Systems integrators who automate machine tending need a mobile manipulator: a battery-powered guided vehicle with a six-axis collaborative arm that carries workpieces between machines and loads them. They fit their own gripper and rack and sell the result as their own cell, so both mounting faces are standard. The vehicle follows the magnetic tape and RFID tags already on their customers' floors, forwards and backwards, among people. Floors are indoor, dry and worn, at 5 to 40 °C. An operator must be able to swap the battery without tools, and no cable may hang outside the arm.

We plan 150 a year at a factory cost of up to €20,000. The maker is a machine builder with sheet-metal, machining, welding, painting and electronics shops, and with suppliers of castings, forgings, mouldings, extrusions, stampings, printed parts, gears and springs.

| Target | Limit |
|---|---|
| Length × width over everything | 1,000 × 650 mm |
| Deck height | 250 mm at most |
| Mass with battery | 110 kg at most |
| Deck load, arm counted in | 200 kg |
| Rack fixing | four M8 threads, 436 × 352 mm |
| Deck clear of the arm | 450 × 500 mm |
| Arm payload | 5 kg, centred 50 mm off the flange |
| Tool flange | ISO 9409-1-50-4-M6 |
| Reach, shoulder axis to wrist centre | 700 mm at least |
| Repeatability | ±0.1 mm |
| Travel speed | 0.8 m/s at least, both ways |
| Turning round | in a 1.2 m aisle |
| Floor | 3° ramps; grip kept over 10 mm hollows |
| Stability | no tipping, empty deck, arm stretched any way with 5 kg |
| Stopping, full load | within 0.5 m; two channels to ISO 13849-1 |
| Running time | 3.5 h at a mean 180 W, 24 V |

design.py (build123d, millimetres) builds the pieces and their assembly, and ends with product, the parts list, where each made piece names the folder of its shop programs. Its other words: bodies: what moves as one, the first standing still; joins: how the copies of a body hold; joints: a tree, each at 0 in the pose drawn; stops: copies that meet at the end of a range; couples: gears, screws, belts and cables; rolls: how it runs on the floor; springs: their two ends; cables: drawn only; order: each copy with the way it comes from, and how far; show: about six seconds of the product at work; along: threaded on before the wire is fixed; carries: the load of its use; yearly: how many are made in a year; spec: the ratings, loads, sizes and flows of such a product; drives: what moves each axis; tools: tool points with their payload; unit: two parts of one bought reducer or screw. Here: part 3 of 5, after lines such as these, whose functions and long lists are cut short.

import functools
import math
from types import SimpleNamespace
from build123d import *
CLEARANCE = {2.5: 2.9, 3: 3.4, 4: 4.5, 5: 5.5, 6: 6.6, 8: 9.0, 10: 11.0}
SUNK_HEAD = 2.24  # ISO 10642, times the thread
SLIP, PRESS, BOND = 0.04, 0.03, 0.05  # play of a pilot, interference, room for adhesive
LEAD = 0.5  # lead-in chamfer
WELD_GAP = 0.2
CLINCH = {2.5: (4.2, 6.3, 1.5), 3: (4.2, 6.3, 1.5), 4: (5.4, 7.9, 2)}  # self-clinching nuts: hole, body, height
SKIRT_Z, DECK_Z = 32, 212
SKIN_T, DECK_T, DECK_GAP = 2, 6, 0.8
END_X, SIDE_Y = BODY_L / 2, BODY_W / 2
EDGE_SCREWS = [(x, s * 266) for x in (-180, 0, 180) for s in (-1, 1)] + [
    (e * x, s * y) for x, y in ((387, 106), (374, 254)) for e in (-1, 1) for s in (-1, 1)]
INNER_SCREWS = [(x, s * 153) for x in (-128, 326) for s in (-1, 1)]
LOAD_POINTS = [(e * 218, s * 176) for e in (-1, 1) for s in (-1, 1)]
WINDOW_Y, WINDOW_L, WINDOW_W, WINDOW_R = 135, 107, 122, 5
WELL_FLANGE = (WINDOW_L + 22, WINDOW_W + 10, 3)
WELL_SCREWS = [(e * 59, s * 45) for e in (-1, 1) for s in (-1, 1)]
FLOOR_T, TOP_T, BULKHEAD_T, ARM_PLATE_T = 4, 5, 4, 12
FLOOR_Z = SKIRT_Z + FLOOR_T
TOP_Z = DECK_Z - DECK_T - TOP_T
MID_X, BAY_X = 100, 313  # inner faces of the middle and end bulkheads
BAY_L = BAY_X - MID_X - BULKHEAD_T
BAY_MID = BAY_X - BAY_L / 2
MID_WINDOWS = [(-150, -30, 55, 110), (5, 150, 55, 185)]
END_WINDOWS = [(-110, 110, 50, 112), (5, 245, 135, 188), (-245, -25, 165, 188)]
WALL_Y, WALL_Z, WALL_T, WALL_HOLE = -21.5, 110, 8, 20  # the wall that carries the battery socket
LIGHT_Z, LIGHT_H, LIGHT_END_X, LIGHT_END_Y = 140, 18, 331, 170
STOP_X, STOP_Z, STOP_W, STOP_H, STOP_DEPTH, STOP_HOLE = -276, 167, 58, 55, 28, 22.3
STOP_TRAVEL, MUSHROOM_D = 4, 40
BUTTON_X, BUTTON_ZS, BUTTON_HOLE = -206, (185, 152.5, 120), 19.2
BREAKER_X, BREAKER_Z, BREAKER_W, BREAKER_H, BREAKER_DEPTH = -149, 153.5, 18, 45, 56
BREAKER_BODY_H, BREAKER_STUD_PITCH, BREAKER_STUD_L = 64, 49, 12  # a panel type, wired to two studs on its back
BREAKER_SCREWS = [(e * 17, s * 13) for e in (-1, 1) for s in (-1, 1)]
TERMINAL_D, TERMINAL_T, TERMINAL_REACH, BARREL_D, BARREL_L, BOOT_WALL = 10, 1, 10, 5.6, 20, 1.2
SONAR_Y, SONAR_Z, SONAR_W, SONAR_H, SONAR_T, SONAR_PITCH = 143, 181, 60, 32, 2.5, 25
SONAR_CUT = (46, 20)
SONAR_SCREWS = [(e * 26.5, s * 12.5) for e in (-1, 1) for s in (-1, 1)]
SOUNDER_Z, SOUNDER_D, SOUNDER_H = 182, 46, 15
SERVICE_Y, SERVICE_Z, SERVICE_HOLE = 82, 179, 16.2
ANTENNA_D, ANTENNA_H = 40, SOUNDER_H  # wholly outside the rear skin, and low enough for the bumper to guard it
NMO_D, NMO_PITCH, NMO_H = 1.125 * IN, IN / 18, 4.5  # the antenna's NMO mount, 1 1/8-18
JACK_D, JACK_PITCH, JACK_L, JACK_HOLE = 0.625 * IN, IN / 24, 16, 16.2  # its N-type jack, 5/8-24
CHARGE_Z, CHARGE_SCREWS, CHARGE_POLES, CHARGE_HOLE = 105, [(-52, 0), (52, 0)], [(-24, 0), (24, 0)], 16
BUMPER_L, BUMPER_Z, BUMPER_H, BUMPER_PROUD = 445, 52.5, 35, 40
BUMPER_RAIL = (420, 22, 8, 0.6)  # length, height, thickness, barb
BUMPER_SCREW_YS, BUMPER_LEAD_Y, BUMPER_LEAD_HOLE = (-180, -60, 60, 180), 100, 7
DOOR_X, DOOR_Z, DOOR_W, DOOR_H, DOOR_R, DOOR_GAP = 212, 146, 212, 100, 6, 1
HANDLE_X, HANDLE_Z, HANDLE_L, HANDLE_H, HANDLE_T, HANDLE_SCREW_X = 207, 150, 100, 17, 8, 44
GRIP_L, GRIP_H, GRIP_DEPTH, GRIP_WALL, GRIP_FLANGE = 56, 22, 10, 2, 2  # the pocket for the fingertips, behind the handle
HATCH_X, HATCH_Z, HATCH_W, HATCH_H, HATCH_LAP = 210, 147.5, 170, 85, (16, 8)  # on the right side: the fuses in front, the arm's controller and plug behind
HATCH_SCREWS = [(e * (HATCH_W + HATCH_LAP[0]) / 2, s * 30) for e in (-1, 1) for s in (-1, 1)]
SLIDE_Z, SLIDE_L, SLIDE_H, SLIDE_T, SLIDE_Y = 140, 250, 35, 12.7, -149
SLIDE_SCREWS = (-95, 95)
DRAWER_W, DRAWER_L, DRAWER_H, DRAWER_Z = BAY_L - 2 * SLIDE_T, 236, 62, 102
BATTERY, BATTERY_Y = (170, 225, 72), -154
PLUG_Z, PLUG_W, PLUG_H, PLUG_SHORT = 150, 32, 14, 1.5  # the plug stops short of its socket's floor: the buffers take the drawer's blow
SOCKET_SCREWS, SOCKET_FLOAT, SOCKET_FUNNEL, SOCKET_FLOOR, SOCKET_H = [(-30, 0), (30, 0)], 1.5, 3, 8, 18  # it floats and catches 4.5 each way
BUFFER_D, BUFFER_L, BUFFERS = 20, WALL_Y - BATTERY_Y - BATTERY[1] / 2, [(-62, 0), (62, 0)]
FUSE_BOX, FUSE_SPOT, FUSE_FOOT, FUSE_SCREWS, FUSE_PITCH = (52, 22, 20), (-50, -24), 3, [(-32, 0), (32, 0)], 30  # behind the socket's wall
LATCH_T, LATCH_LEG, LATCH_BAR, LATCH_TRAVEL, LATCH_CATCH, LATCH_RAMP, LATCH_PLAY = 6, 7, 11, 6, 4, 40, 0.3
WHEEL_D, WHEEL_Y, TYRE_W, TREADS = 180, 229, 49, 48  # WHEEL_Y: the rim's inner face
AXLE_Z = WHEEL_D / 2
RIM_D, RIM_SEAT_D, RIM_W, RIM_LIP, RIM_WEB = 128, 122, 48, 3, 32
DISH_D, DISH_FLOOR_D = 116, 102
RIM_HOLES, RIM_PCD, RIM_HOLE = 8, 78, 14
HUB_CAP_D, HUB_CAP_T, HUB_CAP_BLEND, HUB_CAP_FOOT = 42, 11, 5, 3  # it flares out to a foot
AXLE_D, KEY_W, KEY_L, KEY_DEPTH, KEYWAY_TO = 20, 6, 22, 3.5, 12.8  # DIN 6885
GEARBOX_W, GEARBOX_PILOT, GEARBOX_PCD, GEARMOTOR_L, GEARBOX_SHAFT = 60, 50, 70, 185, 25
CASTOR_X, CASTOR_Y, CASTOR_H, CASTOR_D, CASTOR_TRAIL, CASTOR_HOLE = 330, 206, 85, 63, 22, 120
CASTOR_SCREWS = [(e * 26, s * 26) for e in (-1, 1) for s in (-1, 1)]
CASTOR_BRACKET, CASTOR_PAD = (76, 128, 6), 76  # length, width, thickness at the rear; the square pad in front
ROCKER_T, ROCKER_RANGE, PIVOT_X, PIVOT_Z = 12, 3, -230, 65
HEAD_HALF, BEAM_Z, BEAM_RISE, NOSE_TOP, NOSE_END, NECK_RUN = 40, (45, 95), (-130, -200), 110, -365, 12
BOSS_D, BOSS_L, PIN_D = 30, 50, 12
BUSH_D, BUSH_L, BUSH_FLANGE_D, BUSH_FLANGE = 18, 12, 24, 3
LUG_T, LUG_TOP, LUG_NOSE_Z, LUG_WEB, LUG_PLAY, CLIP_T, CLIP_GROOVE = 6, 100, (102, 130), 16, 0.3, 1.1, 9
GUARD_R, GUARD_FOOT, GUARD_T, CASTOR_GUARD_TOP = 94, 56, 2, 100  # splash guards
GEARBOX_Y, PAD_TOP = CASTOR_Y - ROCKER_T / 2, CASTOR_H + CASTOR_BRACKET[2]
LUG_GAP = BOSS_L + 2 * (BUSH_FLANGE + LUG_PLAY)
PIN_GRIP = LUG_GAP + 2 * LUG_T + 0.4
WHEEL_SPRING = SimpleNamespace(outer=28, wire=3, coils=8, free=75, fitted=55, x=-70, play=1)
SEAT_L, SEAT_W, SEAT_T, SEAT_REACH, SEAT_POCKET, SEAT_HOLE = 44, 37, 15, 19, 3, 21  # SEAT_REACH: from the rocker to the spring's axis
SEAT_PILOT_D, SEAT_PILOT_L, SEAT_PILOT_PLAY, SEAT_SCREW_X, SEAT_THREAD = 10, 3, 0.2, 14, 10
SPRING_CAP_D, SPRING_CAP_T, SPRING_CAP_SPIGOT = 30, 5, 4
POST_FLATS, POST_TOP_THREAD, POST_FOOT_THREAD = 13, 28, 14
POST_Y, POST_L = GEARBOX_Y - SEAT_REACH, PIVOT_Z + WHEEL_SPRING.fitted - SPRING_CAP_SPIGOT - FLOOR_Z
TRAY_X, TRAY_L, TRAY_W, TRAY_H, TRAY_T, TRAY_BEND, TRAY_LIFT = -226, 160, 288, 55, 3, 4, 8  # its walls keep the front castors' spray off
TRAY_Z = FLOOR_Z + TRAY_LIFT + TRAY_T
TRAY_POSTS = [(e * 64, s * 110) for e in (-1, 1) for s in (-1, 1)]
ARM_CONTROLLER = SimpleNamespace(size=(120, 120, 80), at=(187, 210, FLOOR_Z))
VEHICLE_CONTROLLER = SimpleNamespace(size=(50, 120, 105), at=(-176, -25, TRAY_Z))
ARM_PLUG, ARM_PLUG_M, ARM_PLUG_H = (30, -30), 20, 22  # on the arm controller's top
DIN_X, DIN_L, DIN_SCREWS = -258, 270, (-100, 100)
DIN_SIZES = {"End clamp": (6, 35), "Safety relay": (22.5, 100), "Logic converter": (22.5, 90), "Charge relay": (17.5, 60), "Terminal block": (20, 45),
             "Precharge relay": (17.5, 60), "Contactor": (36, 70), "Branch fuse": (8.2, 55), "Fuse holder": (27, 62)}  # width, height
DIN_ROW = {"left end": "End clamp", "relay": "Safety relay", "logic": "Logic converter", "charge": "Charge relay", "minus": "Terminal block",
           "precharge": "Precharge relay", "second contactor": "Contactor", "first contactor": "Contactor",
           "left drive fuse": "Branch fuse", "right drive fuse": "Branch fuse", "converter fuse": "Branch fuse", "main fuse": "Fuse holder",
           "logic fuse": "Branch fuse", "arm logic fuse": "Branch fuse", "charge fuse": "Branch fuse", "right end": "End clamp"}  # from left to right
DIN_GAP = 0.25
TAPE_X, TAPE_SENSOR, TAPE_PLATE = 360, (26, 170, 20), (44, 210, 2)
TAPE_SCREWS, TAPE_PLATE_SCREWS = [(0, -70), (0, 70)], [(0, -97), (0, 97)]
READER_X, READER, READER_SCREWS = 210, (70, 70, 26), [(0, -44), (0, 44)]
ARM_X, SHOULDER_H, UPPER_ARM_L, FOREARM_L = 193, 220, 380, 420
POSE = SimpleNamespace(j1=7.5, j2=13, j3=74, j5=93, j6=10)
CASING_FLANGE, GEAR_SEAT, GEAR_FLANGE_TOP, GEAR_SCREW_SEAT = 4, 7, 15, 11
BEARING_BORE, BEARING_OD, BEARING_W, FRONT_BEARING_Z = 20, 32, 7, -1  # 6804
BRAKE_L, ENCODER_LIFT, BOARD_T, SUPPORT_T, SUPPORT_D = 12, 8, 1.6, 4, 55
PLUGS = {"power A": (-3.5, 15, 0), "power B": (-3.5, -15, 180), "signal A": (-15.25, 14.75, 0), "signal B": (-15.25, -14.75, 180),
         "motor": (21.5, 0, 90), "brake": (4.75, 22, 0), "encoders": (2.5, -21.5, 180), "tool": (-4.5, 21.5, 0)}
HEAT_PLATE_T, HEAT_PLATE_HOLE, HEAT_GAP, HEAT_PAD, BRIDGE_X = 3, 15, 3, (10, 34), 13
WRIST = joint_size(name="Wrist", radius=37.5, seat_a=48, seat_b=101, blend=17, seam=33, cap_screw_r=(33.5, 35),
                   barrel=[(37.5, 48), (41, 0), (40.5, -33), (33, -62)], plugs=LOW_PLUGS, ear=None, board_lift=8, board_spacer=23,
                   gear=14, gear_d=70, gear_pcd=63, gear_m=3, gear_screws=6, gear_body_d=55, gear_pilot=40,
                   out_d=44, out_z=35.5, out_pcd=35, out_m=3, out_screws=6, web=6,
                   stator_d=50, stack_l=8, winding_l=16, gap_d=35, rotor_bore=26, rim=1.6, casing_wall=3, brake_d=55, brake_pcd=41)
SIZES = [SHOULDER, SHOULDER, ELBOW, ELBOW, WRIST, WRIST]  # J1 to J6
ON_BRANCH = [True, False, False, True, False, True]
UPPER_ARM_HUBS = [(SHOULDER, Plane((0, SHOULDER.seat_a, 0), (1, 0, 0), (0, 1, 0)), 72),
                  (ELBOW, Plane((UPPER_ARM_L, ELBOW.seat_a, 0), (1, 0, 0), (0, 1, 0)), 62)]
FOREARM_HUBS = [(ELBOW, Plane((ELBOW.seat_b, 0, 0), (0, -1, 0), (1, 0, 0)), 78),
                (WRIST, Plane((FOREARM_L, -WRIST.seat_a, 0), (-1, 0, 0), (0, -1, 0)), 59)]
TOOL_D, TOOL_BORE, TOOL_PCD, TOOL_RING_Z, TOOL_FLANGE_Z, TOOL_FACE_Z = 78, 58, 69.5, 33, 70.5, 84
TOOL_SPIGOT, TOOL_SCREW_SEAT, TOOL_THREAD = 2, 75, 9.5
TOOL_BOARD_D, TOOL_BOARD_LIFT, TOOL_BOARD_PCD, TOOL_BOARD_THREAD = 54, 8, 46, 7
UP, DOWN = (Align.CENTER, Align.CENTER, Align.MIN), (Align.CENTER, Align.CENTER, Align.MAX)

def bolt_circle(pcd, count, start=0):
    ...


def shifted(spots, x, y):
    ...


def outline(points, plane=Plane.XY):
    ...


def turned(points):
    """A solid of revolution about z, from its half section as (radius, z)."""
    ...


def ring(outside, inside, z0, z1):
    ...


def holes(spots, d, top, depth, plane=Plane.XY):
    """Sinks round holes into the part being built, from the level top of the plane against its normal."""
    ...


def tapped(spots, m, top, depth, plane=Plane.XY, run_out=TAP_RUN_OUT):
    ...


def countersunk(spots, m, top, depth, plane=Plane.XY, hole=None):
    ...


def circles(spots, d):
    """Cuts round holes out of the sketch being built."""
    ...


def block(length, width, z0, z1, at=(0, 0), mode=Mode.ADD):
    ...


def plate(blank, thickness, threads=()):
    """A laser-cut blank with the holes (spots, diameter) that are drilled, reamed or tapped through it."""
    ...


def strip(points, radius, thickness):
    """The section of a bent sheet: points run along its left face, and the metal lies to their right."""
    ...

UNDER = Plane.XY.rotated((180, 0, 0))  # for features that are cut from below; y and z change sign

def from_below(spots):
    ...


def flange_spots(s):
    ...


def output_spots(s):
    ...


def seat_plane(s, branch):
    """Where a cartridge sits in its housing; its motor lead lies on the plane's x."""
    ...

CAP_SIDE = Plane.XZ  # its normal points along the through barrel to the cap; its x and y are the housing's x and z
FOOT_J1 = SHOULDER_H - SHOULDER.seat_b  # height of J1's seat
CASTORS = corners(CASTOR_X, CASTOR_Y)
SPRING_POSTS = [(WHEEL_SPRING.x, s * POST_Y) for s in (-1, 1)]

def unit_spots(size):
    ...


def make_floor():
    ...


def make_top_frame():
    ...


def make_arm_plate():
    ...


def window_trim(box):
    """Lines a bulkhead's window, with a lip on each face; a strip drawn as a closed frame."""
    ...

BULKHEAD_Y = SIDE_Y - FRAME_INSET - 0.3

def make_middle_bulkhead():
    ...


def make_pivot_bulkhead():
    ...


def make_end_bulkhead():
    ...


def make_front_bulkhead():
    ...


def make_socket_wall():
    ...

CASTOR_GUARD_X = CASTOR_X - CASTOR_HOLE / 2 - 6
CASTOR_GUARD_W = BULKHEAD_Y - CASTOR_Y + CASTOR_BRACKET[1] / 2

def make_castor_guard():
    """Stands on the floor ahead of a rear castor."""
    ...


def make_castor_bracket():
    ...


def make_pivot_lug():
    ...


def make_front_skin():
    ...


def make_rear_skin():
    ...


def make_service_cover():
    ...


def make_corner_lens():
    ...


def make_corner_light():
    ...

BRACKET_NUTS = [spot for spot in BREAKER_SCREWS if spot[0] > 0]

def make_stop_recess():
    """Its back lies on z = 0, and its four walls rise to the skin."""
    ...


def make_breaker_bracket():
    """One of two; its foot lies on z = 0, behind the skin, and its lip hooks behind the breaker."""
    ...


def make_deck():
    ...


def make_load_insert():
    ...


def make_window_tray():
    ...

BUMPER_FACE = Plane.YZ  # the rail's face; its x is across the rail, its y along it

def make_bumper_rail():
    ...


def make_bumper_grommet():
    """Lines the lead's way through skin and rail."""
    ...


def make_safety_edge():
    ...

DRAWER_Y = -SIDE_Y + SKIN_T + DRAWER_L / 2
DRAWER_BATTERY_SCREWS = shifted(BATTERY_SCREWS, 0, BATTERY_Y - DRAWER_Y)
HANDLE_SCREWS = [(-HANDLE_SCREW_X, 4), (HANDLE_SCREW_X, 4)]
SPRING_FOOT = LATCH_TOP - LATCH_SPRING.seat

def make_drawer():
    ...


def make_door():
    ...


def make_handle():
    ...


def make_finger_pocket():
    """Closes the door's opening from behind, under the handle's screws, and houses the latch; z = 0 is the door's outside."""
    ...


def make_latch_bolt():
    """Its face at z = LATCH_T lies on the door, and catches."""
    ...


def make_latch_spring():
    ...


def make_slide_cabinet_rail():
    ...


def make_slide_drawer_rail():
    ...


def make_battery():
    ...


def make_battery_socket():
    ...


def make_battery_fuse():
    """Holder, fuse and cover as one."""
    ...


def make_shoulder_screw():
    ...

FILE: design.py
def make_drawer_buffer():
    return turned([(0, -10), (3, -10), (3, 0), (BUFFER_D / 2, 0), (BUFFER_D / 2, BUFFER_L - 1), (BUFFER_D / 2 - 1, BUFFER_L), (0, BUFFER_L)])


# ---- Running gear: z points out along the axle
GEARBOX_SPOTS = bolt_circle(GEARBOX_PCD, 4, 45)
RIM_SPOTS = bolt_circle(RIM_PCD, RIM_HOLES, 10)
ROCKER_HOLES = shifted(GEARBOX_SPOTS, 0, AXLE_Z)
SEAT_DROP = (SEAT_T - SEAT_POCKET) / 2  # from the spring's foot, which is level with the pivot, down to the seat's pilot and screws
SEAT_FACE = Plane((0, SEAT_REACH, -SEAT_DROP), (1, 0, 0), (0, 1, 0))
SEAT_SCREWS = [(e * SEAT_SCREW_X, 0) for e in (-1, 1)]
ROCKER_PILOT = (WHEEL_SPRING.x, PIVOT_Z - SEAT_DROP)
ROCKER_SEAT_HOLES = shifted(SEAT_SCREWS, *ROCKER_PILOT)


def rocker_blank():
    """Seen from the left, as (x, z). The gearmotor's shaft comes in through the gap in its head."""
    (low, high), neck = BEAM_Z, CASTOR_HOLE / 2 - CASTOR_X
    with BuildSketch() as blank:
        Polygon((NOSE_END, PAD_TOP), (neck, PAD_TOP), (neck + NECK_RUN, low), (-2 * HEAD_HALF, low), (-HEAD_HALF, AXLE_Z - HEAD_HALF), (HEAD_HALF, AXLE_Z - HEAD_HALF),
                (HEAD_HALF, AXLE_Z + HEAD_HALF), (-HEAD_HALF, AXLE_Z + HEAD_HALF), (-2 * HEAD_HALF, high), (BEAM_RISE[0], high), (BEAM_RISE[1], NOSE_TOP), (NOSE_END, NOSE_TOP), align=None)
        fillet(blank.vertices().filter_by_position(Axis.X, neck - 1, HEAD_HALF + 1), 8)
        circles([(0, AXLE_Z)], GEARBOX_PILOT + 0.3)
        with Locations((HEAD_HALF, AXLE_Z)):
            Rectangle(2 * HEAD_HALF, GEARBOX_SHAFT + 2, mode=Mode.SUBTRACT)
        circles([(PIVOT_X, PIVOT_Z)], BOSS_D + 2 * WELD_GAP)
    return blank.sketch


def make_rocker():
    """Countersunk from both faces, so that it serves on either side."""
    with BuildPart() as rocker:
        add(plate(rocker_blank(), ROCKER_T, [(ROCKER_HOLES, CLEARANCE[5]), ([ROCKER_PILOT], SEAT_PILOT_D)]))
        countersunk(ROCKER_SEAT_HOLES, 6, ROCKER_T, ROCKER_T)
        countersunk(from_below(ROCKER_SEAT_HOLES), 6, 0, ROCKER_T, UNDER)
    return rocker.part


def make_spring_seat():
    """The spring stands on z = 0, and the rocker lies at +y."""
    with BuildPart() as seat:
        block(SEAT_L, SEAT_W, SEAT_POCKET - SEAT_T, SEAT_POCKET, (0, SEAT_REACH - SEAT_W / 2))
        with BuildSketch(SEAT_FACE):
            Circle((SEAT_PILOT_D - SEAT_PILOT_PLAY) / 2)
        extrude(amount=SEAT_PILOT_L)
        chamfer(seat.faces().sort_by(Axis.Y)[-1].edges(), LEAD)
        holes([(0, 0)], WHEEL_SPRING.outer + WHEEL_SPRING.play, SEAT_POCKET, SEAT_POCKET)
        chamfer(seat.faces().sort_by(Axis.Z)[-1].inner_wires()[0].edges(), LEAD)
        holes([(0, 0)], SEAT_HOLE, 0, SEAT_T)
        tapped(SEAT_SCREWS, 6, 0, SEAT_THREAD, SEAT_FACE)
    return seat.part


def make_wheel_spring():
    return ring(WHEEL_SPRING.outer, WHEEL_SPRING.outer - 2 * WHEEL_SPRING.wire, 0, WHEEL_SPRING.fitted)


def make_spring_post():
    """Its upper thread is so long that the screw catches while the spring is still free."""
    with BuildPart() as post:
        add(hexagon(POST_FLATS, 0, POST_L))
        tapped([(0, 0)], 8, POST_L, POST_TOP_THREAD)
        tapped([(0, 0)], 8, 0, POST_FOOT_THREAD, UNDER)
    return post.part


def spring_cap_section():
    """From the spigot's end, which seats on the post; the spring bears on z = 0."""
    r, spigot = SPRING_CAP_D / 2, (WHEEL_SPRING.outer - WHEEL_SPRING.play) / 2 - WHEEL_SPRING.wire
    return [(spigot - LEAD, -SPRING_CAP_SPIGOT), (spigot, LEAD - SPRING_CAP_SPIGOT), (spigot, 0), (r, 0), (r, SPRING_CAP_T - LEAD), (r - LEAD, SPRING_CAP_T)]


def make_spring_cap():
    with BuildPart() as cap:
        add(turned([(0, -SPRING_CAP_SPIGOT), *spring_cap_section(), (0, SPRING_CAP_T)]))
        holes([(0, 0)], CLEARANCE[8], SPRING_CAP_T, SPRING_CAP_T + SPRING_CAP_SPIGOT)
    return cap.part


def make_pivot_boss():
    return ring(BOSS_D, BUSH_D, -BOSS_L / 2, BOSS_L / 2)


def castor_pad_blank():
    with BuildSketch() as blank:
        RectangleRounded(CASTOR_PAD, CASTOR_PAD, 6)
    return blank.sketch


def make_castor_pad():
    return plate(castor_pad_blank(), CASTOR_BRACKET[2], [(CASTOR_SCREWS, 6)])


def wheel_guard_blank():
    """Round the axle; it drops over the shaft."""
    with BuildSketch() as blank:
        Circle(GUARD_R)
        with Locations((0, GUARD_FOOT - AXLE_Z)):
            Rectangle(2 * GUARD_R, GUARD_R, align=(Align.CENTER, Align.MAX), mode=Mode.SUBTRACT)
        with Locations((0, -GUARD_R / 2)):
            SlotCenterToCenter(GUARD_R, GEARBOX_SHAFT + 2, rotation=90, mode=Mode.SUBTRACT)
        circles(GEARBOX_SPOTS, CLEARANCE[5])
    return blank.sketch


def make_wheel_guard():
    return plate(wheel_guard_blank(), GUARD_T)


def make_pivot_bush():
    bore, body, flange, end = PIN_D / 2 + 0.01, (BUSH_D + PRESS) / 2, BUSH_FLANGE_D / 2, BUSH_FLANGE - BUSH_L
    return turned([(bore, BUSH_FLANGE), (bore, end), (body - LEAD, end), (body, end + LEAD), (body, 0), (flange, 0), (flange, BUSH_FLANGE)])


PIN_L, GROOVE_W = PIN_GRIP + 2 * (CLIP_T + 3), CLIP_T + 0.1


def pivot_pin_section():
    r, end = (PIN_D - SLIP) / 2, PIN_L / 2
    return [(r - 1, end), (r, end - 1), (r, 1 - end), (r - 1, -end)]


def make_pivot_pin():
    with BuildPart() as pin:
        add(turned([(0, PIN_L / 2), (0, -PIN_L / 2), *pivot_pin_section()[::-1]]))
        for z in (PIN_GRIP / 2, -PIN_GRIP / 2 - GROOVE_W):
            add(ring(PIN_D, CLIP_GROOVE, z, z + GROOVE_W), mode=Mode.SUBTRACT)
    return pin.part


def make_gearmotor_case():
    with BuildPart() as case:
        for top, length, radius in ((0, 12, 5.5), (-72, GEARMOTOR_L - 72, 8)):
            with BuildSketch(Plane.XY.offset(top)):
                RectangleRounded(GEARBOX_W, GEARBOX_W, radius)
            extrude(amount=-length)
        add(turned([(0, -72), (GEARBOX_W / 2 - 1, -72), (GEARBOX_W / 2 - 1, 0), ((GEARBOX_PILOT - SLIP) / 2, 0), ((GEARBOX_PILOT - SLIP) / 2, 10), (0, 10)]))
        holes([(0, 0)], GEARBOX_SHAFT + 0.1, 10, 40)
        holes(GEARBOX_SPOTS, 5, 0, 12)
        with Locations((0, GEARBOX_W / 2, 45 - GEARMOTOR_L)):
            Box(22, 16, 40)
    return case.part


AXLE_SHOULDER = WHEEL_Y - GEARBOX_Y
KEY_Z = AXLE_SHOULDER + RIM_WEB / 2 - 1


def key_body(width, length):
    with BuildPart() as key:
        with BuildSketch(Plane.YZ.offset(AXLE_D / 2 - KEY_DEPTH)):
            with Locations((0, KEY_Z)):
                SlotOverall(length, width, rotation=90)
        extrude(amount=KEY_W)
    return key.part


def make_gearmotor_shaft():
    r, end = (AXLE_D - SLIP) / 2, AXLE_SHOULDER + RIM_WEB - 1
    with BuildPart() as shaft:
        add(turned([(0, -29.9), (GEARBOX_SHAFT / 2, -29.9), (GEARBOX_SHAFT / 2, AXLE_SHOULDER), (r, AXLE_SHOULDER), (r, end - 1), (r - 1, end), (0, end)]))
        add(key_body(KEY_W, KEY_L), mode=Mode.SUBTRACT)
        holes([(0, 0)], 6, end, 16)
    return shaft.part


def make_wheel_key():
    return key_body(KEY_W, KEY_L)


def rim_section():
    """Outside and inside, each from the outer face."""
    r, seat, bore = RIM_D / 2, RIM_SEAT_D / 2, AXLE_D / 2
    outside = [(r - 1, RIM_W), (r, RIM_W - 1), (r, RIM_W - RIM_LIP), (seat, RIM_W - RIM_LIP), (seat, 2), (seat - 1, 0)]
    inside = [(DISH_D / 2, RIM_W), (DISH_D / 2 - 2, RIM_W - 3), (DISH_FLOOR_D / 2, RIM_WEB + 2), (DISH_FLOOR_D / 2 - 2, RIM_WEB),
              (bore, RIM_WEB), (bore, LEAD), (bore + LEAD, 0)]
    return outside, inside


def make_rim():
    outside, inside = rim_section()
    with BuildPart() as rim:
        add(turned(inside + outside[::-1]))
        holes(RIM_SPOTS, RIM_HOLE, RIM_WEB, RIM_WEB)
        block(KEYWAY_TO, KEY_W, 0, RIM_WEB, (KEYWAY_TO / 2, 0), Mode.SUBTRACT)
    return rim.part


def hub_cap_section():
    """From the outer face; the blend lies between the third and the fourth point."""
    r = HUB_CAP_D / 2
    return [(r - 2, HUB_CAP_T), (r, HUB_CAP_T - 2), (r, HUB_CAP_FOOT + HUB_CAP_BLEND), (r + HUB_CAP_BLEND, HUB_CAP_FOOT), (r + HUB_CAP_BLEND, 0)]


def make_hub_cap():
    with BuildPart() as cap:
        section = hub_cap_section()
        with BuildSketch(Plane.XZ):
            with BuildLine():
                Polyline(*section[3:], (0, 0), (0, HUB_CAP_T), *section[:3])
                RadiusArc(*section[2:4], -HUB_CAP_BLEND)
            make_face()
        revolve(axis=Axis.Z)
        countersunk([(0, 0)], 6, HUB_CAP_T, HUB_CAP_T)
    return cap.part


def make_tyre():
    top, r = TYRE_W - 2, WHEEL_D / 2
    with BuildPart() as tyre:
        add(ring(WHEEL_D, RIM_SEAT_D, -2, top))
        fillet(tyre.edges().filter_by(GeomType.CIRCLE).group_by(Edge.length)[-1], 8)
        add(ring(RIM_D + 0.4, 0, RIM_W - RIM_LIP, top), mode=Mode.SUBTRACT)
        for z, start in ((5, 0), (top - 7, 180 / TREADS)):
            with Locations((0, 0, z)):
                with PolarLocations(r, TREADS, start):
                    Box(6, 3.5, 16, mode=Mode.SUBTRACT)
    return tyre.part


# ---- Castor: the plate's top on z = 0, the wheel trails at +x
CASTOR_AXLE = CASTOR_D / 2 - CASTOR_H


def make_castor_plate():
    with BuildPart() as part:
        with BuildSketch():
            RectangleRounded(68, 68, 6)
            circles(CASTOR_SCREWS, CLEARANCE[6])
        extrude(amount=-4)
        add(turned([(0, -4), (0, -15), (20, -15), (20, -10), (16, -10), (16, -4)]))
    return part.part

def make_castor_fork():
    with BuildPart() as fork:
        add(turned([(16.05, -4.1), (16.05, -9.95), (20.05, -9.95), (20.05, -15.05), (0, -15.05), (0, -19), (25, -19), (25, -4.1)]))
        for y in (14.2, -17.2):
            cheek = [(-17, -17), (-10, -30), (CASTOR_TRAIL - 8, CASTOR_AXLE - 9), (CASTOR_TRAIL + 10, CASTOR_AXLE - 9), (CASTOR_TRAIL + 10, CASTOR_AXLE + 8), (17, -17)]
            extrude(outline(cheek, Plane.XZ.offset(-y)), 3, dir=(0, 1, 0))
        with Locations(Plane.XZ.location * Pos(CASTOR_TRAIL, CASTOR_AXLE)):
            Cylinder(5, 38)
    return fork.part


def make_castor_wheel():
    with BuildPart() as wheel:
        add(ring(CASTOR_D, 10.05, -14, 14))
        fillet(wheel.edges().filter_by(GeomType.CIRCLE).group_by(Edge.length)[-1], 3)
    return wheel.part


# ---- Electrics tray and floor sensors
UNIT_FIXINGS = shifted(unit_spots(VEHICLE_CONTROLLER.size), VEHICLE_CONTROLLER.at[0] - TRAY_X, VEHICLE_CONTROLLER.at[1])
RAIL_FIXINGS = [(DIN_X - TRAY_X, y) for y in DIN_SCREWS]


def make_electrics_tray():
    t, y = TRAY_T, TRAY_W / 2 - TRAY_T
    with BuildPart() as tray:
        extrude(Plane.YZ * strip([(-y, TRAY_H), (-y, t), (y, t), (y, TRAY_H)], TRAY_BEND, t), TRAY_L / 2, dir=(1, 0, 0), both=True)
        holes(TRAY_POSTS + UNIT_FIXINGS, CLEARANCE[4], t, t)
        holes(RAIL_FIXINGS, CLINCH[4][0], t, t)
    return tray.part


def sensor_plate_blank():
    with BuildSketch() as blank:
        RectangleRounded(*TAPE_PLATE[:2], 4)
        circles(TAPE_SCREWS + TAPE_PLATE_SCREWS, CLEARANCE[4])
    return blank.sketch


def make_sensor_plate():
    return plate(sensor_plate_blank(), TAPE_PLATE[2])


def boxed_unit(size, spots, fins=0):
    """A bought unit in a box that is screwed down from below, with cooling grooves along its sides."""
    length, width, height = size
    with BuildPart() as unit:
        Box(*size, align=UP)
        chamfer(unit.edges().filter_by(Axis.Z), 2)
        for k in range(fins):
            for s in (-1, 1):
                block(length, 6, 14 + 8 * k, 18 + 8 * k, (0, s * width / 2), Mode.SUBTRACT)
        holes(spots, 4, 8, 8)
    return unit.part


def make_arm_controller():
    top = ARM_CONTROLLER.size[2]
    with BuildPart() as unit:
        add(boxed_unit(ARM_CONTROLLER.size, unit_spots(ARM_CONTROLLER.size), 7))
        holes([ARM_PLUG], ARM_PLUG_M, top, 10)
    return unit.part


def make_arm_plug():
    """Its locking ring and body as one."""
    return turned([(0, -8), (ARM_PLUG_M / 2, -8), (ARM_PLUG_M / 2, 0), (13, 0), (13, 12), (8, ARM_PLUG_H), (0, ARM_PLUG_H)])


def make_din_rail():
    half = [(17.5, 7.5), (12.5, 7.5), (12.5, 1), (-12.5, 1), (-12.5, 7.5), (-17.5, 7.5), (-17.5, 6.5), (-13.5, 6.5), (-13.5, 0), (13.5, 0), (13.5, 6.5), (17.5, 6.5)]
    with BuildPart() as rail:  # EN 60715, 35 x 7.5
        extrude(outline(half, Plane.YZ), DIN_L / 2, both=True)
        holes([(x, 0) for x in DIN_SCREWS], CLEARANCE[4], 1, 1)
    return rail.part


def din_place(role):
    """Where a unit stands along the rail; the row lies in its middle."""
    widths, k = [DIN_SIZES[piece][0] + DIN_GAP for piece in DIN_ROW.values()], list(DIN_ROW).index(role)
    return sum(widths[:k]) + (widths[k] - sum(widths)) / 2


def din_unit(piece):
    width, height = DIN_SIZES[piece]
    half = [(17.5, 7.5), (17.5, 6.5), (16.9, 6.5), (17.9, 3), (45, 3), (45, 0.7 * height), (22.5, 0.7 * height), (22.5, height)]
    with BuildPart() as unit:
        extrude(outline(half + [(-y, z) for y, z in half[::-1]], Plane.YZ), width / 2, both=True)
    return unit.part


def make_tag_reader():
    with BuildPart() as reader:
        Box(*READER, align=UP)
        block(READER[0], 102, -3, 0)
        holes(READER_SCREWS, CLEARANCE[4], 0, 3)
    return reader.part


# ---- Bought panel parts: the panel's face on z = 0, the body behind it
def make_stop_button_body():
    """A low-headed type; its clip-on contact blocks are drawn as one round body."""
    return turned([(0, -50), (10, -50), (10, -16), (11, -16), (11, 0), (15, 0), (15, 8), (8.05, 8), (8.05, -STOP_TRAVEL), (0, -STOP_TRAVEL)])


def make_stop_button_mushroom():
    with BuildPart() as head:
        add(turned([(0, 0), (8, 0), (8, 13), (MUSHROOM_D / 2 - 2, 13), (MUSHROOM_D / 2, 16), (MUSHROOM_D / 2, 24), (0, STOP_DEPTH - 1)]))
        fillet(head.edges().filter_by(GeomType.CIRCLE).group_by(Axis.Z)[-1], 3)
    return head.part


def hexagon(flats, z0, z1, bore=0):
    with BuildPart() as part:
        with BuildSketch(Plane.XY.offset(z0)):
            RegularPolygon(flats / 2, 6, major_radius=False)
            if bore:
                circles([(0, 0)], bore)
        extrude(amount=z1 - z0)
    return part.part


def make_push_button():
    with BuildPart() as button:
        add(turned([(0, -34), (8.5, -34), (8.5, -14), (9.5, -14), (9.5, 0), (11.5, 0), (10.5, 2), (0, 2)]))
        add(make_button_light(), mode=Mode.SUBTRACT)
    return button.part


def make_button_light():
    return turned([(6.5, 2.1), (9.8, 2.1), (9.8, 0.8), (7.5, 0.8), (7.5, -2), (5, -2), (5, -1), (6.5, -1)])


def make_sounder():
    with BuildPart() as part:
        add(turned([(0, -16), (11, -16), (11, 0), (SOUNDER_D / 2, 0), (SOUNDER_D / 2, SOUNDER_H), (0, SOUNDER_H)]))
        fillet(part.edges().group_by(Axis.Z)[-1], 3)
    return part.part


def make_coax_mount():
    return turned([(0, -JACK_L), (JACK_D / 2, -JACK_L), (JACK_D / 2, 0), (NMO_D / 2, 0), (NMO_D / 2, NMO_H - LEAD), (NMO_D / 2 - LEAD, NMO_H), (0, NMO_H)])


def make_antenna():
    """It screws onto the mount until its rim seats on the skin; its sprung centre contact is left off."""
    r, room = ANTENNA_D / 2, NMO_H + 1
    return turned([(0, room), (NMO_D / 2, room), (NMO_D / 2, 0), (r, 0), (r - 3, ANTENNA_H - 1), (0, ANTENNA_H)])


def make_service_socket():
    return turned([(0, -12), (8, -12), (8, 0), (10, 0), (10, 2), (7.5, 2), (7.5, 7), (5.5, 7), (5.5, 1), (0, 1)])


def make_breaker():
    with BuildPart() as part:
        block(BREAKER_W, BREAKER_BODY_H, -SKIN_T - BREAKER_DEPTH, -SKIN_T)
        chamfer(part.edges().filter_by(Axis.Y).group_by(Axis.Z)[0], 1.5)
        with Locations(*[(0, s * BREAKER_STUD_PITCH / 2, -SKIN_T - BREAKER_DEPTH) for s in (-1, 1)]):
            Cylinder(2.5, BREAKER_STUD_L, align=DOWN)
        block(BREAKER_W, BREAKER_H, -SKIN_T, 3)
        block(BREAKER_W, 18, 3, 7, (0, -13.5))
        block(10, 14, 3, 7, (0, -13.5), Mode.SUBTRACT)
    return part.part


def make_breaker_toggle():
    with BuildPart() as part:
        block(9.6, 6, 3, 12, (0, -15))
    return part.part


def make_ring_terminal():
    """Angled, so that its wire leaves along the stud."""
    with BuildPart() as terminal:
        add(ring(TERMINAL_D, 5.3, 0, TERMINAL_T))
        block(TERMINAL_REACH - 4, BARREL_D - 1, 0, TERMINAL_T, (TERMINAL_REACH / 2 + 2, 0))
        with Locations((TERMINAL_REACH, 0)):
            Cylinder(BARREL_D / 2, BARREL_L, align=UP)
    return terminal.part


def make_terminal_boot():
    """Covers stud, nut and terminal, and grips the terminal's barrel."""
    with BuildPart() as boot:
        for wall, height, mode in ((BOOT_WALL, BARREL_L, Mode.ADD), (0, BREAKER_STUD_L + 2, Mode.SUBTRACT)):
            with BuildSketch():
                with Locations((TERMINAL_REACH / 2, 0)):
                    SlotCenterToCenter(TERMINAL_REACH, TERMINAL_D + 1 + 2 * wall)
            extrude(amount=height, mode=mode)
        fillet(boot.edges().group_by(Axis.Z)[-1], 2)
        holes([(TERMINAL_REACH, 0)], BARREL_D - 0.2, BARREL_L, BARREL_L)
    return boot.part


SONAR_EYES = [(-SONAR_PITCH / 2, 0), (SONAR_PITCH / 2, 0)]


def make_ultrasonic_board():
    with BuildPart() as part:
        block(SONAR_W, SONAR_H, 0, SONAR_T)
        block(SONAR_CUT[0] - 3, SONAR_CUT[1] - 2, -14, 0)
        holes(SONAR_EYES, 16, SONAR_T, 10)
        holes(SONAR_SCREWS, CLEARANCE[2.5], SONAR_T, SONAR_T)
    return part.part


def make_ultrasonic_transducer():
    return turned([(0, SONAR_T - 10), (8, SONAR_T - 10), (8, SONAR_T + 1), (6, SONAR_T + 1), (3, SONAR_T - 2), (0, SONAR_T - 2)])


def make_charging_block():
    with BuildPart() as part:
        block(120, 40, 0, 8)
        holes(CHARGE_SCREWS, 4, 7, 7)
        with Locations(*CHARGE_POLES):
            add(make_charging_contact(), mode=Mode.SUBTRACT)
    return part.part


def make_charging_contact():
    with BuildPart() as part:
        block(34, 28, 6, 11)
        block(38, 32, 5, 6)
    return part.part


# ---- Standard parts, to their sizes
def screw(standard, m, length):
    if standard == "ISO10642":
        head = [(m / 2, -(SUNK_HEAD - 1) * m / 2), (SUNK_HEAD * m / 2, 0), (0, 0)]
    elif standard == "ISO7380":
        r, k = {2.5: 2.35, 3: 2.85, 4: 3.8, 5: 4.75, 6: 5.25, 8: 7}[m], 0.55 * m
        head = [(m / 2, 0), (r, 0), (r, 0.15 * k), (0.8 * r, 0.6 * k), (0.45 * r, k), (0, k)]
    else:
        r = {3: 2.75, 4: 3.5, 5: 4.25, 6: 5, 8: 6.5}[m]
        head = [(m / 2, 0), (r, 0), (r, 0.9 * m), (r - 0.1 * m, m), (0, m)]
    top, tip = head[-1][1], 0.12 * m
    with BuildPart() as part:
        add(turned([(0, -length), (m / 2 - tip, -length), (m / 2, tip - length), *head]))
        add(hexagon(m * (0.8 if standard == "ISO4762" else 0.62), top - 0.4 * m, top), mode=Mode.SUBTRACT)
    return part.part


def standoff(m, length, stud):
    """Male-female; the stud points to -z."""
    with BuildPart() as part:
        add(hexagon(STANDOFF[m][0], 0, length))
        add(ring(m, 0, -stud, 0))
        holes([(0, 0)], m, length, STANDOFF[m][1])
    return part.part


STANDOFF = {3: (5.5, 6), 4: (7, 6.5), 6: (10, 12)}  # across flats, depth of thread
TRAY_STANDOFF, ENCODER_STANDOFF, TOOL_STANDOFF = (4, TRAY_LIFT, 8), (3, ENCODER_LIFT, 6), (3, TOOL_BOARD_LIFT, 6)
BOARD_STANDOFF, BOARD_SPACER = (3, WRIST.board_lift, 10), (3, WRIST.board_spacer, 6)


def clinch_nut(m):
    hole, body, height = CLINCH[m]
    return turned([(m / 2, -0.9), (hole / 2, -0.9), (hole / 2, 0), (body / 2, 0), (body / 2, height), (m / 2, height)])


def make_e_clip():
    with BuildPart() as clip:
        add(ring(18.5, CLIP_GROOVE, 0, CLIP_T))
        block(10, 7.6, 0, CLIP_T, (-5, 0), Mode.SUBTRACT)
    return clip.part


def nut(flats, height, m):
    with BuildPart() as part:
        add(hexagon(flats, 0, height, m))
        edge = 0.12 * m
        add(turned([(0, 0), (flats / 2, 0), (0.58 * flats, edge), (0.58 * flats, height - edge), (flats / 2, height), (0, height)]), mode=Mode.INTERSECT)
    return part.part


# ---- Where things sit
FLIP = Rot(180, 0, 0)
TURNED = Pos(ARM_X, 0, DECK_Z + SHOULDER_H) * Rot(0, 0, POSE.j1)
UPPER_ARM_AT = TURNED * Rot(0, -90 - POSE.j2, 0)
FOREARM_AT = UPPER_ARM_AT * Pos(UPPER_ARM_L, 0, 0) * Rot(0, -POSE.j3, 0)
MODULE_AT = [TURNED * Rot(0, 90, 0), FOREARM_AT, FOREARM_AT * Pos(FOREARM_L, 0, 0) * Rot(0, -POSE.j5, 0) * FLIP]
CASE = [MODULE_AT[j // 2] * seat_plane(s, branch).location for j, (s, branch) in enumerate(zip(SIZES, ON_BRANCH))]  # each cartridge, on its housing
OUT = [Pos(ARM_X, 0, DECK_Z + FOOT_J1) * FLIP, *(UPPER_ARM_AT * seat.location for _, seat, _ in UPPER_ARM_HUBS),
       *(FOREARM_AT * seat.location for _, seat, _ in FOREARM_HUBS), CASE[5] * Rot(0, 0, POSE.j6)]  # and on what its output is screwed to
LID_AT = {j + 1: OUT[j + 1] * Pos(0, 0, end) for j, (_, _, end) in enumerate(UPPER_ARM_HUBS + FOREARM_HUBS)}
BARE_TAILS = [j for j in range(6) if ON_BRANCH[j] or SIZES[j].ear]  # all but J5, whose tail carries the wrist's boards
HALVES = [Location(), Rot(0, 0, 180)]  # front, rear
SIDES = (-1, 1)  # left, right
CORNER_AT = [half * Pos(0, 0, LIGHT_Z) * turn for half in HALVES for turn in (Location(), FLIP)]
BUMPER_AT = [half * Plane((-END_X, 0, BUMPER_Z), (-1, 0, 0), (0, 1, 0)).location for half in HALVES]
SLIDE_AT = [Pos(BAY_MID + e * BAY_L / 2, SLIDE_Y, SLIDE_Z) * Rot(0, 0, 90 + 90 * e) for e in (-1, 1)]
DRAWER_AT, TRAY_AT = Pos(BAY_MID, DRAWER_Y, DRAWER_Z), Pos(TRAY_X, 0, TRAY_Z)
TAPE_AT = [Pos(e * TAPE_X, 0, SKIRT_Z) for e in (-1, 1)]
CASTOR_AT = [Pos(x, y, CASTOR_H) for x, y in CASTORS]


def on_end(half, y, z):
    return HALVES[half] * Plane((-END_X, y, z), (0, -1, 0), (-1, 0, 0)).location


def on_left(x, z, out=0):
    return Plane((x, -SIDE_Y - out, z), (1, 0, 0), (0, -1, 0)).location


def on_axle(side, y, x=0, z=AXLE_Z):
    return Plane((x, side * y, z), (-side, 0, 0), (0, side, 0)).location


def on_pivot(side, out):
    """On a rocker's pivot, so far out from its middle."""
    return on_axle(side, CASTOR_Y + out, PIVOT_X, PIVOT_Z)


def upright(x, y, z, thickness):
    """For a plate that is drawn as (x, z), with its middle on y."""
    return Plane((x, y + thickness / 2, z), (1, 0, 0), (0, -1, 0)).location


def rail_units(piece):
    return each(din_unit(piece), [RAIL_AT * Pos(din_place(role), 0) for role in DIN_ROW if DIN_ROW[role] == piece])


def across(x):
    return Plane.YZ.offset(x).location


SONAR_AT = [on_end(half, s * SONAR_Y, SONAR_Z) for half in (0, 1) for s in SIDES]
STOP_AT = on_left(STOP_X, STOP_Z, -STOP_DEPTH)
BUTTON_AT = [on_left(BUTTON_X, z) for z in BUTTON_ZS]
BREAKER_AT, HANDLE_AT = on_left(BREAKER_X, BREAKER_Z), on_left(HANDLE_X, HANDLE_Z)
LATCH_AT = HANDLE_AT * Pos(0, 0, -SKIN_T - LATCH_PLAY - LATCH_T)
SPRING_AT = LATCH_AT * Pos(0, SPRING_FOOT, LATCH_T / 2) * Rot(-90, 0, 0)
BRACKET_AT = [BREAKER_AT * Pos(0, 0, -SKIN_T) * FLIP * half for half in HALVES]
STUD_AT = [BRACKET_AT[0] * Pos(0, s * BREAKER_STUD_PITCH / 2, BREAKER_DEPTH) for s in (-1, 1)]
MID_AT, END_AT = ([across(-x - BULKHEAD_T), across(x)] for x in (MID_X, BAY_X))
RAIL_FACE_AT = [at * BUMPER_FACE.location for at in BUMPER_AT]
SOCKET_AT = on_left(BAY_MID, PLUG_Z, -SIDE_Y - WALL_Y)
FUSE_AT = SOCKET_AT * Pos(*FUSE_SPOT, -WALL_T) * FLIP
RAIL_AT = Pos(DIN_X, 0, TRAY_Z) * Rot(0, 0, 90)
HATCH_AT = [Plane((e * HATCH_X, SIDE_Y, HATCH_Z), (-1, 0, 0), (0, 1, 0)).location for e in (-1, 1)]
GUARD_AT = [on_axle(s, GEARBOX_Y + ROCKER_T) for s in SIDES]
SEAT_AT = [Pos(*spot, PIVOT_Z) * Rot(0, 0, 90 - 90 * s) for s, spot in zip(SIDES, SPRING_POSTS)]


def spread(places, spots, z=0.0, turn=Location()):
    """A location on each spot of each place, at that level."""
    places = places if isinstance(places, list) else [places]
    return [place * Pos(x, y, z) * turn for place in places for x, y in spots]


def each(piece, places):
    return [place * piece for place in places]


def pair(places, s):
    """The two of a list of six that belong to a module."""
    k = SIZES.index(s)
    return places[k:k + 2]


def at_level(level):
    return [case * Pos(0, 0, level(s)) for case, s in zip(CASE, SIZES)]


def flange_screws(s):
    return each(screw("ISO4762", s.gear_m, 20), spread(pair(CASE, s), flange_spots(s), GEAR_SCREW_SEAT))


OUTPUT_SCREW_L = {"Shoulder": 16, "Elbow": 12, "Wrist": 12}


def output_screws(s):
    return each(screw("ISO4762", s.out_m, OUTPUT_SCREW_L[s.name]), spread(pair(OUT, s), output_spots(s), s.out_z + s.web))


def plug_places(boards, *kinds):
    return [board * Pos(*PLUGS[kind][:2], BOARD_T) * Rot(0, 0, PLUGS[kind][2]) for board in boards for kind in kinds]


BEARING_AT = [case * Pos(0, 0, z) for case, s in zip(CASE, SIZES) for z in (FRONT_BEARING_Z, s.back_z)]
# In each module the inner board drives the branch's joint, and the outer one the through joint; their x points along the branch.
BOARD_AT = [at * CAP_SIDE.location * Pos(0, 0, s.board_level + k * s.board_pitch) for at, s in zip(MODULE_AT, SIZES[::2]) for k in (0, 1)]
HEAT_PLATE_AT = [board * Pos(0, 0, -HEAT_GAP - HEAT_PLATE_T) for board in BOARD_AT[:4]]
TOOL_BACK = TOOL_FLANGE_Z - TOOL_SPIGOT
TOOL_BOARD_AT = OUT[5] * Pos(0, 0, TOOL_BACK - TOOL_BOARD_LIFT) * FLIP
WORLD = Location()

if __name__ == "__main__":
    cap_m3 = {length: screw("ISO4762", 3, length) for length in (8, 10, 12, 16, 50)}
    button_m4 = {length: screw("ISO7380", 4, length) for length in (6, 8, 10)}
    button_m3 = screw("ISO7380", 3, 6)
    assembly = Compound(children=[
        Pos(0, 0, SKIRT_Z) * make_floor(),  # Floor-1
        make_front_skin(),  # Front skin-1
        HALVES[1] * make_rear_skin(),  # Rear skin-1
        STOP_AT * Pos(0, 0, -SKIN_T) * make_stop_recess(),  # Stop recess-1
        *each(make_castor_bracket(), CASTOR_AT[2:]),  # Castor bracket
        *each(make_castor_guard(), [across(CASTOR_GUARD_X) * Pos(s * (BULKHEAD_Y - CASTOR_GUARD_W / 2), FLOOR_Z) for s in SIDES]),  # Castor guard
        END_AT[0] * make_front_bulkhead(),  # Front bulkhead-1
        MID_AT[0] * make_pivot_bulkhead(),  # Pivot bulkhead-1
        MID_AT[1] * make_middle_bulkhead(),  # Middle bulkhead-1
        END_AT[1] * make_end_bulkhead(),  # End bulkhead-1
        *each(window_trim(MID_WINDOWS[1]), MID_AT),  # Middle trim
        *each(window_trim(END_WINDOWS[1]), END_AT),  # End trim
        END_AT[0] * window_trim(END_WINDOWS[0]),  # Low trim-1
        END_AT[0] * window_trim(END_WINDOWS[2]),  # Slot trim-1
        *each(make_pivot_lug(), [upright(PIVOT_X, s * (CASTOR_Y + e * (LUG_GAP + LUG_T) / 2), PIVOT_Z, LUG_T) for s in SIDES for e in (-1, 1)]),  # Pivot lug
        SOCKET_AT * Pos(0, -PLUG_Z, -WALL_T) * make_socket_wall(),  # Socket wall-1
        Pos(ARM_X, 0, DECK_Z - DECK_T - ARM_PLATE_T) * make_arm_plate(),  # Arm plate-1
        Pos(0, 0, TOP_Z) * make_top_frame(),  # Top frame-1
        *each(nut(13, 6.8, 8), spread(WORLD, INNER_SCREWS, TOP_Z, FLIP)),  # Deck nut
        Pos(0, 0, DECK_Z - DECK_T) * make_deck(),  # Deck-1
        *each(screw("ISO10642", 4, 10), spread(WORLD, EDGE_SCREWS, DECK_Z)),  # Deck edge screw
        *each(screw("ISO10642", 8, 20), spread(WORLD, INNER_SCREWS, DECK_Z)),  # Deck screw
        *each(make_load_insert(), spread(WORLD, LOAD_POINTS, DECK_Z - DECK_T)),  # Load insert
        Pos(0, WINDOW_Y, DECK_Z - DECK_T) * make_window_tray(),  # Window tray-1
        *each(button_m3, spread(Pos(0, WINDOW_Y), WELL_SCREWS, DECK_Z - DECK_T - WELL_FLANGE[2], FLIP)),  # Window screw
        *each(make_service_cover(), HATCH_AT),  # Service cover
        *each(button_m4[8], spread(HATCH_AT, HATCH_SCREWS, SKIN_T)),  # Cover screw
        *each(clinch_nut(4), spread(HATCH_AT, HATCH_SCREWS, -SKIN_T, FLIP)),  # Cover nut
        *each(make_corner_lens(), CORNER_AT),  # Corner lens
        *each(make_corner_light(), CORNER_AT),  # Corner light
        *each(make_bumper_rail(), BUMPER_AT),  # Bumper rail
        *each(screw("ISO10642", 4, 12), spread(RAIL_FACE_AT, [(0, y) for y in BUMPER_SCREW_YS], BUMPER_RAIL[2])),  # Bumper screw
        *each(clinch_nut(4), spread(RAIL_FACE_AT, [(0, y) for y in BUMPER_SCREW_YS], -SKIN_T, FLIP)),  # Bumper nut
        *each(make_bumper_grommet(), spread(RAIL_FACE_AT, [(0, BUMPER_LEAD_Y)])),  # Bumper grommet
        *each(make_safety_edge(), BUMPER_AT),  # Bumper safety edge
        *each(make_ultrasonic_board(), SONAR_AT),  # Ultrasonic sensor
        *each(make_ultrasonic_transducer(), spread(SONAR_AT, SONAR_EYES)),  # Ultrasonic transducer
        *each(screw("ISO7380", 2.5, 6), spread(SONAR_AT, SONAR_SCREWS, SONAR_T)),  # Sensor screw
        *each(clinch_nut(2.5), spread(SONAR_AT, SONAR_SCREWS, -SKIN_T, FLIP)),  # Sensor nut
        on_end(0, 0, SOUNDER_Z) * make_sounder(),  # Sounder-1
        on_end(1, 0, SOUNDER_Z) * make_coax_mount(),  # Coax mount-1
        on_end(1, 0, SOUNDER_Z) * hexagon(19, -SKIN_T - 3, -SKIN_T, JACK_D),  # Coax mount nut-1
        on_end(1, 0, SOUNDER_Z) * make_antenna(),  # Antenna-1
        on_end(0, SERVICE_Y, SERVICE_Z) * make_service_socket(),  # Service socket-1
        on_end(0, SERVICE_Y, SERVICE_Z) * hexagon(19, -SKIN_T - 3, -SKIN_T, 16),  # Service socket nut-1
        on_end(1, 0, CHARGE_Z) * make_charging_block(),  # Charging block-1
        *each(make_charging_contact(), spread(on_end(1, 0, CHARGE_Z), CHARGE_POLES)),  # Charging contact
        *each(button_m4[8], spread(on_end(1, 0, CHARGE_Z), CHARGE_SCREWS, -SKIN_T, FLIP)),  # Charging block screw, thread lock
        STOP_AT * make_stop_button_body(),  # Emergency stop body-1
        STOP_AT * make_stop_button_mushroom(),  # Emergency stop button-1
        *each(hexagon(27, -SKIN_T - 5, -SKIN_T, 22), [STOP_AT, on_end(0, 0, SOUNDER_Z)]),  # Panel nut
        *each(make_push_button(), BUTTON_AT),  # Push button
        BUTTON_AT[0] * make_button_light(),  # Green ring-1
        BUTTON_AT[1] * make_button_light(),  # Red ring-1
        BUTTON_AT[2] * make_button_light(),  # Yellow ring-1
        *each(hexagon(22, -SKIN_T - 3, -SKIN_T, 19), BUTTON_AT),  # Button nut
        BREAKER_AT * make_breaker(),  # Main breaker-1
        BREAKER_AT * make_breaker_toggle(),  # Breaker toggle-1
        *each(make_breaker_bracket(), BRACKET_AT),  # Breaker bracket
        *each(clinch_nut(3), spread(BRACKET_AT, BRACKET_NUTS, SKIN_T)),  # Breaker nut
        *each(button_m3, spread(BREAKER_AT, BREAKER_SCREWS)),  # Breaker screw, thread lock
        *each(make_ring_terminal(), STUD_AT),  # Ring terminal
        *each(nut(8, 4.7, 5), spread(STUD_AT, [(0, 0)], TERMINAL_T)),  # Terminal nut, thread lock
        *each(make_terminal_boot(), STUD_AT),  # Terminal boot
        *each(make_slide_cabinet_rail(), SLIDE_AT),  # Slide outer rail
        *each(button_m4[6], spread([at * across(0) for at in SLIDE_AT], [(y, 0) for y in SLIDE_SCREWS], 1.2)),  # Slide screw, thread lock
        *each(make_slide_drawer_rail(), SLIDE_AT),  # Slide inner rail
        *each(button_m4[8], spread([at * across(SLIDE_T) for at in SLIDE_AT], [(y / 2, 0) for y in SLIDE_SCREWS], SKIN_T)),  # Drawer screw, thread lock
        DRAWER_AT * make_drawer(),  # Drawer-1
        on_left(DOOR_X, DOOR_Z, -SKIN_T) * make_door(),  # Door-1
        HANDLE_AT * make_handle(),  # Handle-1
        HANDLE_AT * make_finger_pocket(),  # Finger pocket-1
        LATCH_AT * make_latch_bolt(),  # Latch bolt-1
        SPRING_AT * make_latch_spring(),  # Latch spring-1
        *each(screw("ISO7380", 3, 8), spread(HANDLE_AT, HANDLE_SCREWS, -SKIN_T - GRIP_FLANGE, FLIP)),  # Handle screw
        Pos(BAY_MID, BATTERY_Y, DRAWER_Z + SKIN_T) * make_battery(),  # Battery-1
        *each(screw("ISO7380", 5, 8), spread(DRAWER_AT, DRAWER_BATTERY_SCREWS, 0, FLIP)),  # Battery screw, thread lock
        SOCKET_AT * make_battery_socket(),  # Battery socket-1
        *each(make_shoulder_screw(), spread(SOCKET_AT, SOCKET_SCREWS)),  # Socket screw, thread lock
        *each(make_drawer_buffer(), spread(SOCKET_AT, BUFFERS)),  # Drawer buffer
        FUSE_AT * make_battery_fuse(),  # Battery fuse-1
        *each(button_m4[10], spread(FUSE_AT, FUSE_SCREWS, FUSE_FOOT)),  # Fuse screw, thread lock
        *each(make_castor_plate(), CASTOR_AT),  # Castor plate
        *each(make_castor_fork(), CASTOR_AT),  # Castor fork
        *each(make_castor_wheel(), spread(CASTOR_AT, [(CASTOR_TRAIL, 0)], CASTOR_AXLE, Rot(90, 0, 0))),  # Castor wheel
        *each(screw("ISO7380", 6, 10), spread(CASTOR_AT, CASTOR_SCREWS, -4, FLIP)),  # Castor screw, thread lock

        *each(make_rocker(), [upright(0, s * CASTOR_Y, 0, ROCKER_T) for s in SIDES]),  # Rocker
        *each(make_pivot_boss(), [on_pivot(s, 0) for s in SIDES]),  # Pivot boss
        *each(make_castor_pad(), CASTOR_AT[:2]),  # Castor pad
        *each(make_pivot_bush(), [on_pivot(s, e * BOSS_L / 2) * turn for s in SIDES for e, turn in ((-1, FLIP), (1, WORLD))]),  # Pivot bush
        *each(make_pivot_pin(), [on_pivot(s, 0) for s in SIDES]),  # Pivot pin
        *each(make_e_clip(), [on_pivot(s, e * (PIN_GRIP + GROOVE_W) / 2 - CLIP_T / 2) * Rot(0, 0, 90) for s in SIDES for e in (-1, 1)]),  # Pivot clip
        *each(make_spring_seat(), SEAT_AT),  # Spring seat
        *each(screw("ISO10642", 6, 20), spread([at * SEAT_FACE.location for at in SEAT_AT], SEAT_SCREWS, ROCKER_T)),  # Rocker screw, thread lock
        *each(make_spring_post(), spread(WORLD, SPRING_POSTS, FLOOR_Z)),  # Spring post
        *each(screw("ISO7380", 8, 16), spread(WORLD, SPRING_POSTS, SKIRT_Z, FLIP)),  # Post screw, thread lock
        *each(make_wheel_spring(), SEAT_AT),  # Wheel spring
        *each(make_spring_cap(), spread(SEAT_AT, [(0, 0)], WHEEL_SPRING.fitted)),  # Spring cap
        *each(screw("ISO4762", 8, 35), spread(SEAT_AT, [(0, 0)], WHEEL_SPRING.fitted + SPRING_CAP_T)),  # Preload screw, thread lock
        *each(make_wheel_guard(), GUARD_AT),  # Wheel guard
        *each(make_gearmotor_case(), [on_axle(s, GEARBOX_Y) for s in SIDES]),  # Wheel gearmotor
        *each(make_gearmotor_shaft(), [on_axle(s, GEARBOX_Y) for s in SIDES]),  # Wheel shaft
        *each(screw("ISO4762", 5, 25), spread(GUARD_AT, GEARBOX_SPOTS, GUARD_T)),  # Gearmotor screw
        *each(make_wheel_key(), [on_axle(s, GEARBOX_Y) for s in SIDES]),  # Wheel key
        *each(make_rim(), [on_axle(s, WHEEL_Y) for s in SIDES]),  # Rim
        *each(make_tyre(), [on_axle(s, WHEEL_Y) for s in SIDES]),  # Tyre
        *each(make_hub_cap(), [on_axle(s, WHEEL_Y + RIM_WEB) for s in SIDES]),  # Hub cap
        *each(screw("ISO10642", 6, 20), [on_axle(s, WHEEL_Y + RIM_WEB + HUB_CAP_T) for s in SIDES]),  # Hub screw, thread lock
